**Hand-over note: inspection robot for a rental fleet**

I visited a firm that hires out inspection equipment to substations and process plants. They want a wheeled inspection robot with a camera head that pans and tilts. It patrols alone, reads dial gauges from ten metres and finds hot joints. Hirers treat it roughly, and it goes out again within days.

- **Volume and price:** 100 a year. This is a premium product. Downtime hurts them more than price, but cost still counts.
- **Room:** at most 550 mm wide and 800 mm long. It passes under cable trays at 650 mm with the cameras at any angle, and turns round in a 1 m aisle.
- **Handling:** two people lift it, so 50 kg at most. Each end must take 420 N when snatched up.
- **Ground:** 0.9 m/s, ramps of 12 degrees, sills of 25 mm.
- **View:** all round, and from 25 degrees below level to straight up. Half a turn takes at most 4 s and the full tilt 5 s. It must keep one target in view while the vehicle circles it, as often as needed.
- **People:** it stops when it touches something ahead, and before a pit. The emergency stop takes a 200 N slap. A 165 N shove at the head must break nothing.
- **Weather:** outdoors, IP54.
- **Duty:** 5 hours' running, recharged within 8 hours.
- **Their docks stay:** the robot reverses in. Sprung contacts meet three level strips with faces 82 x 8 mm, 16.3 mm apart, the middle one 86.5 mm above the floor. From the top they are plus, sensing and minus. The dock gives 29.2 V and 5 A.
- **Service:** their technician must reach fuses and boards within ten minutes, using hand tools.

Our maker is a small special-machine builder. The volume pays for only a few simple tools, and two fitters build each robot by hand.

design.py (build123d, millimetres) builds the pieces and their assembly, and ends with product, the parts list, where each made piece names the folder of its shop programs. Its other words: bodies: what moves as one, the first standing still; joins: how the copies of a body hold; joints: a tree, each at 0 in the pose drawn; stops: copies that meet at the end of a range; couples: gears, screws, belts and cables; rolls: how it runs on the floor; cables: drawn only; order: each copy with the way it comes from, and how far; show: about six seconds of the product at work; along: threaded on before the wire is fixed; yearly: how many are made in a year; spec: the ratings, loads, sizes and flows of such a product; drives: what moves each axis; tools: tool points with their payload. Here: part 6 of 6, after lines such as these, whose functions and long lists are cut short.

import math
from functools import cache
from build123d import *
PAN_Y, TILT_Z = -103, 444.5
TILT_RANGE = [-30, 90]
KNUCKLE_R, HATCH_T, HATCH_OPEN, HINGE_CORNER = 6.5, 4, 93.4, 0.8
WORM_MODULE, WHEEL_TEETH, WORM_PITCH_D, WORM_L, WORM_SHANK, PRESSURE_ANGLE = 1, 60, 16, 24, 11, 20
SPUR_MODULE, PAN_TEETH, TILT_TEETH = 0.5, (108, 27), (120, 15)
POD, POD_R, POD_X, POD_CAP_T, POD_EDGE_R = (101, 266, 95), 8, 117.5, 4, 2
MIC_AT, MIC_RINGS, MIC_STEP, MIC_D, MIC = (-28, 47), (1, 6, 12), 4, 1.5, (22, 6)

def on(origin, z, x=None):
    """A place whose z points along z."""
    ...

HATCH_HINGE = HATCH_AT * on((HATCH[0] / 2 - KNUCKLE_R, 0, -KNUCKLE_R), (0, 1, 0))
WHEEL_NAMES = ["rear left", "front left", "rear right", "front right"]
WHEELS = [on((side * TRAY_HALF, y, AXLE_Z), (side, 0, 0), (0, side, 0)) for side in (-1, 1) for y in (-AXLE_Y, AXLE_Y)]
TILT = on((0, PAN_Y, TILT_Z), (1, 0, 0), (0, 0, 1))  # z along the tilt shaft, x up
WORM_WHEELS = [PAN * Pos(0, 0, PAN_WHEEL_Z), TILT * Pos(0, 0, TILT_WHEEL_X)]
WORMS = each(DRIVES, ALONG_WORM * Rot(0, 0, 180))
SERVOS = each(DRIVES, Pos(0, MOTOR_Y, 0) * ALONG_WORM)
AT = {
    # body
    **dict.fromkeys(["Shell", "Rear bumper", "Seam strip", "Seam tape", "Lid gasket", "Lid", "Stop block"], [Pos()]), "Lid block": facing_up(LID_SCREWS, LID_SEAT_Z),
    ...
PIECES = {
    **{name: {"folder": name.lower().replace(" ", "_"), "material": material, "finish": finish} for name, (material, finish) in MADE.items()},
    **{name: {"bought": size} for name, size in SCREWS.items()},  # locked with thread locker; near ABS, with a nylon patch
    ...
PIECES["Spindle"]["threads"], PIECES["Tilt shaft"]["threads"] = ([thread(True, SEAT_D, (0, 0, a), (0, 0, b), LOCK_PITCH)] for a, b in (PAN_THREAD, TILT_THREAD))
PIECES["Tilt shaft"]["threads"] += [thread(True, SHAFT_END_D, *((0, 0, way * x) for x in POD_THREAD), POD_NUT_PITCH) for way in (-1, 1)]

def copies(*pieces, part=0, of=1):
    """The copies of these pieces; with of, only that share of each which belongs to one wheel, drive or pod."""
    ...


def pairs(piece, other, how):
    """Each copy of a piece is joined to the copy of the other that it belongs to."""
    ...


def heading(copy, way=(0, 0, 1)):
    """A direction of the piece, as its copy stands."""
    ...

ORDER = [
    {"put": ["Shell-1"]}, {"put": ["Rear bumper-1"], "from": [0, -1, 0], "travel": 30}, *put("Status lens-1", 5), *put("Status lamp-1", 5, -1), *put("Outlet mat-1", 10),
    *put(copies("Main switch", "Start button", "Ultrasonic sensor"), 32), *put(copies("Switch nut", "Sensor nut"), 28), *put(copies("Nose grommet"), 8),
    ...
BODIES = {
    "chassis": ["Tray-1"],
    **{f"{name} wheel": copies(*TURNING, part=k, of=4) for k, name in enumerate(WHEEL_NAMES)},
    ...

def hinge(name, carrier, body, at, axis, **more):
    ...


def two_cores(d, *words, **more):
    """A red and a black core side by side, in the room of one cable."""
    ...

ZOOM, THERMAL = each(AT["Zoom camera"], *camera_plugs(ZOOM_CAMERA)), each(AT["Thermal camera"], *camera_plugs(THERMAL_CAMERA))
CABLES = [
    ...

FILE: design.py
    *two_cores(2, ZOOM[2], AT["Microphone"][0] * on((MIC[0] / 2, 0, MIC[1] / 2), (1, 0, 0)), 9, (-111, -99, 407), 7, body="pods"),
]

product = {
    "name": "Wheeled inspection robot with pan-tilt camera head",
    "yearly": 100,
    "pieces": PIECES,
    "bodies": BODIES,
    # The screwed faces that meet the weather get flange sealant, which seals but holds nothing: under spindle, pan hub, housing and cartridges,
    # between each pod's tray, yoke and end plates, behind the charging strips and under the grips' rims. It is not drawn
    "joins": [
        *(pairs(piece, "Shell", "glue")[0] for piece in ("Rear bumper", "Dock tray", "Socket box", "Fan frame", "Outlet mat", "Seam tape")), *pairs("Blanking plug", "Shell", "snap"),
        *pairs("Seam tape", "Seam strip", "glue"), *pairs("Lid gasket", "Seam strip", "glue"), *pairs("Lid block", "Lid", "glue"), *pairs("Stop block", "Lid", "glue"),
        # the inserts are knurled, and melted in with a hot tip
        *([insert, block, "press"] for insert, block in zip(copies("Lid insert"), copies("Lid block", "Stop block", "Stop block"))),
        *pairs("Grip insert", "Grip", "press"), *pairs("Fan insert", "Fan frame", "press"), *pairs("Intake insert", "Fan frame", "press"),
        *pairs("Floor nut", "Tray", "press"), *pairs("Wall nut", "Tray", "press"), *pairs("Pad nut", "Tray", "press"), *pairs("Bridge rest", "Tray", "press"),
        *pairs("Crossbar nut", "Tray", "press"), *pairs("Beam nut", "Edge beam", "press"), *pairs("Nose grommet", "Shell", "snap"),
        *pairs("Pedestal grommet", "Bridge", "snap"), *pairs("Lidar grommet", "Bridge", "snap"), *pairs("Pod seal", "Pod cover", "glue"),
        *pairs("Pedestal gasket", "Lid", "glue"), *pairs("Lidar gasket", "Lid", "glue"),  # cut from self-adhesive foam
        *pairs("Tie mount", "Bridge", "glue"), *pairs("Head tie mount", "Head housing", "glue"),
        *pairs("Status lens", "Shell", "glue"), *pairs("Status lamp", "Shell", "glue"), *pairs("Battery pad", "Battery", "glue"),
        *pairs("Push latch", "Socket box", "glue"), *pairs("Hatch pin", "Socket box", "glue"), *pairs("Striker", "Hatch", "glue"),
        *pairs("Pedestal dowel", "Pedestal", "press"), *pairs("Lidar dowel", "Lidar mount", "press"), *pairs("Diamond pin", "Lidar mount", "press"),
        *pairs("Bracket dowel", "Drive bracket", "press"), *pairs("Stop pin", "Pod yoke", "press"),
        *pairs("Wheel bearing outer", "Bearing housing", "press"), *pairs("Wheel bearing inner", "Axle", "press"), *pairs("Wheel seal", "Bearing housing", "press"), *pairs("Tyre", "Rim", "glue"),
        *pairs("Cap O-ring", "Rim", "press"),  # the squeezed ring holds the cap by friction, and a lever lifts it out
        *pairs("Pan bearing outer", "Pan hub", "press"), *pairs("Pan seal", "Pan hub", "press"), *pairs("Tilt seal", "Tilt cartridge", "press"),
        *pairs("Tilt bearing inner", "Tilt shaft", "press"), *pairs("Worm bearing inner", "Worm shaft", "press"), *pairs("Worm", "Worm shaft", "press"), *pairs("Worm pin", "Worm shaft", "press"),
        ["Encoder ring-1", "Spindle-1", "glue"], ["Encoder ring-2", "Tilt shaft-1", "glue"], *pairs("Worm bearing outer", "Drive bracket", "glue"),
        *pairs("Slip ring rotor", "Slip ring arm", "glue"),  # its flats drive it; soft silicone fills the play
        ["Pan pinion-1", "Servo shaft-1", "glue"], ["Tilt pinion-1", "Servo shaft-2", "glue"], *pairs("Gearhead key", "Gearhead shaft", "press"),
        *pairs("Zoom window", "Zoom bezel", "glue"), *pairs("Thermal window", "Thermal bezel", "glue"), *pairs("Lamp", "Thermal bezel", "glue"),
        *pairs("Speaker", "Speaker cap", "glue"), *pairs("Microphone", "Left tray", "glue"), *pairs("Amplifier", "Left tray", "glue")],
    "joints": [
        *(hinge(f"{name} wheel", "chassis", f"{name} wheel", at, (-1, 0, 0)) for name, at in zip(WHEEL_NAMES, WHEELS)),
        hinge("pan", "chassis", "head", WORM_WHEELS[0], (0, 0, 1)),
        hinge("tilt", "head", "pods", TILT, (1, 0, 0), range=TILT_RANGE),
        *(hinge(f"{axis} worm", "head", f"{axis} worm", WORMS[k], heading(f"Worm-{k + 1}")) for k, axis in enumerate(("pan", "tilt"))),
        *(hinge(f"{axis} rotor", "head", f"{axis} rotor", SERVOS[k], heading(f"Servo-{k + 1}")) for k, axis in enumerate(("pan", "tilt"))),
        # A push of 1.8 past shut frees the latch. Its plunger, the buttons and the main switch move within themselves and have no joints
        hinge("hatch", "chassis", "hatch", HATCH_HINGE, heading("Hatch pin-1"), range=[0, HATCH_OPEN], holds_by=["Push latch-1", "Striker-1"])],
    "stops": [{"joint": "hatch", "at": 0, "between": ["Striker-1", "Push latch-1"]}, {"joint": "hatch", "at": HATCH_OPEN, "between": ["Hatch-1", "Shell-1"]}],
    "couples": [
        {"follows": "pan worm", "drive": "pan", "ratio": -WHEEL_TEETH, "between": ["Worm-1", "Worm wheel-1"]},
        {"follows": "pan rotor", "drive": "pan worm", "ratio": -PAN_TEETH[0] / PAN_TEETH[1], "between": ["Pan pinion-1", "Pan gear-1"]},
        {"follows": "tilt worm", "drive": "tilt", "ratio": WHEEL_TEETH, "between": ["Worm-2", "Worm wheel-2"]},
        {"follows": "tilt rotor", "drive": "tilt worm", "ratio": -TILT_TEETH[0] / TILT_TEETH[1], "between": ["Tilt pinion-1", "Tilt gear-1"]}],
    "drives": [
        *({"joint": f"{name} wheel", "by": [f"Gearhead-{k + 1}", f"Gearhead shaft-{k + 1}"], "rated": 8, "peak": 16, "speed": 600, "brake": True} for k, name in enumerate(WHEEL_NAMES)),
        {"joint": "pan", "by": ["Servo-1", "Servo shaft-1"], "rated": 4, "peak": 8, "speed": 60},  # 240 to 1; the greased worm locks itself, and needs no brake
        {"joint": "tilt", "by": ["Servo-2", "Servo shaft-2"], "rated": 4, "peak": 8, "speed": 30}],  # 480 to 1, likewise; the current limit sets both peaks, below the clutches' slip
    "tools": [{"on": "Zoom camera-1", "at": [-POD_X, PAN_Y + POD[1] / 2, TILT_Z], "payload_kg": 0}],  # it carries only its own cameras
    "rolls": {"along": [0, 1, 0], "wheels": [[f"{name} wheel", f"Tyre-{k + 1}"] for k, name in enumerate(WHEEL_NAMES)]},
    "cables": CABLES,
    "order": ORDER,
    "show": [{"move": {"roll": 400}, "seconds": 1.5}, {"move": {"pan": 100, "tilt": 50}, "seconds": 1.7}, {"light": True, "seconds": 0.5},
             {"move": {"pan": -80, "tilt": -25}, "seconds": 2.5}, {"move": {"roll": 0, "pan": 0, "tilt": 0}, "seconds": 1.5}],
    "spec": {"size": [486, 690, 497], "grams": 40000, "volts": 25.6, "watts": 120, "ip": 54, "run_hours": 5,
             "loads": [*({"on": grip, "newtons": 420, "way": [0, 0, 1]} for grip in copies("Grip")),  # either end is lifted with a jerk
                       {"on": "Left tray-1", "newtons": 165, "way": [1, 0, 0]},  # a shove at the head that would tip the robot
                       {"on": "Edge beam-1", "newtons": 250, "way": [0, -1, 0]},  # the safety edge at the end of its overtravel
                       {"on": "Stop knob-1", "newtons": 200, "way": heading("Stop knob-1", (0, 0, -1))}]},  # a slap
}
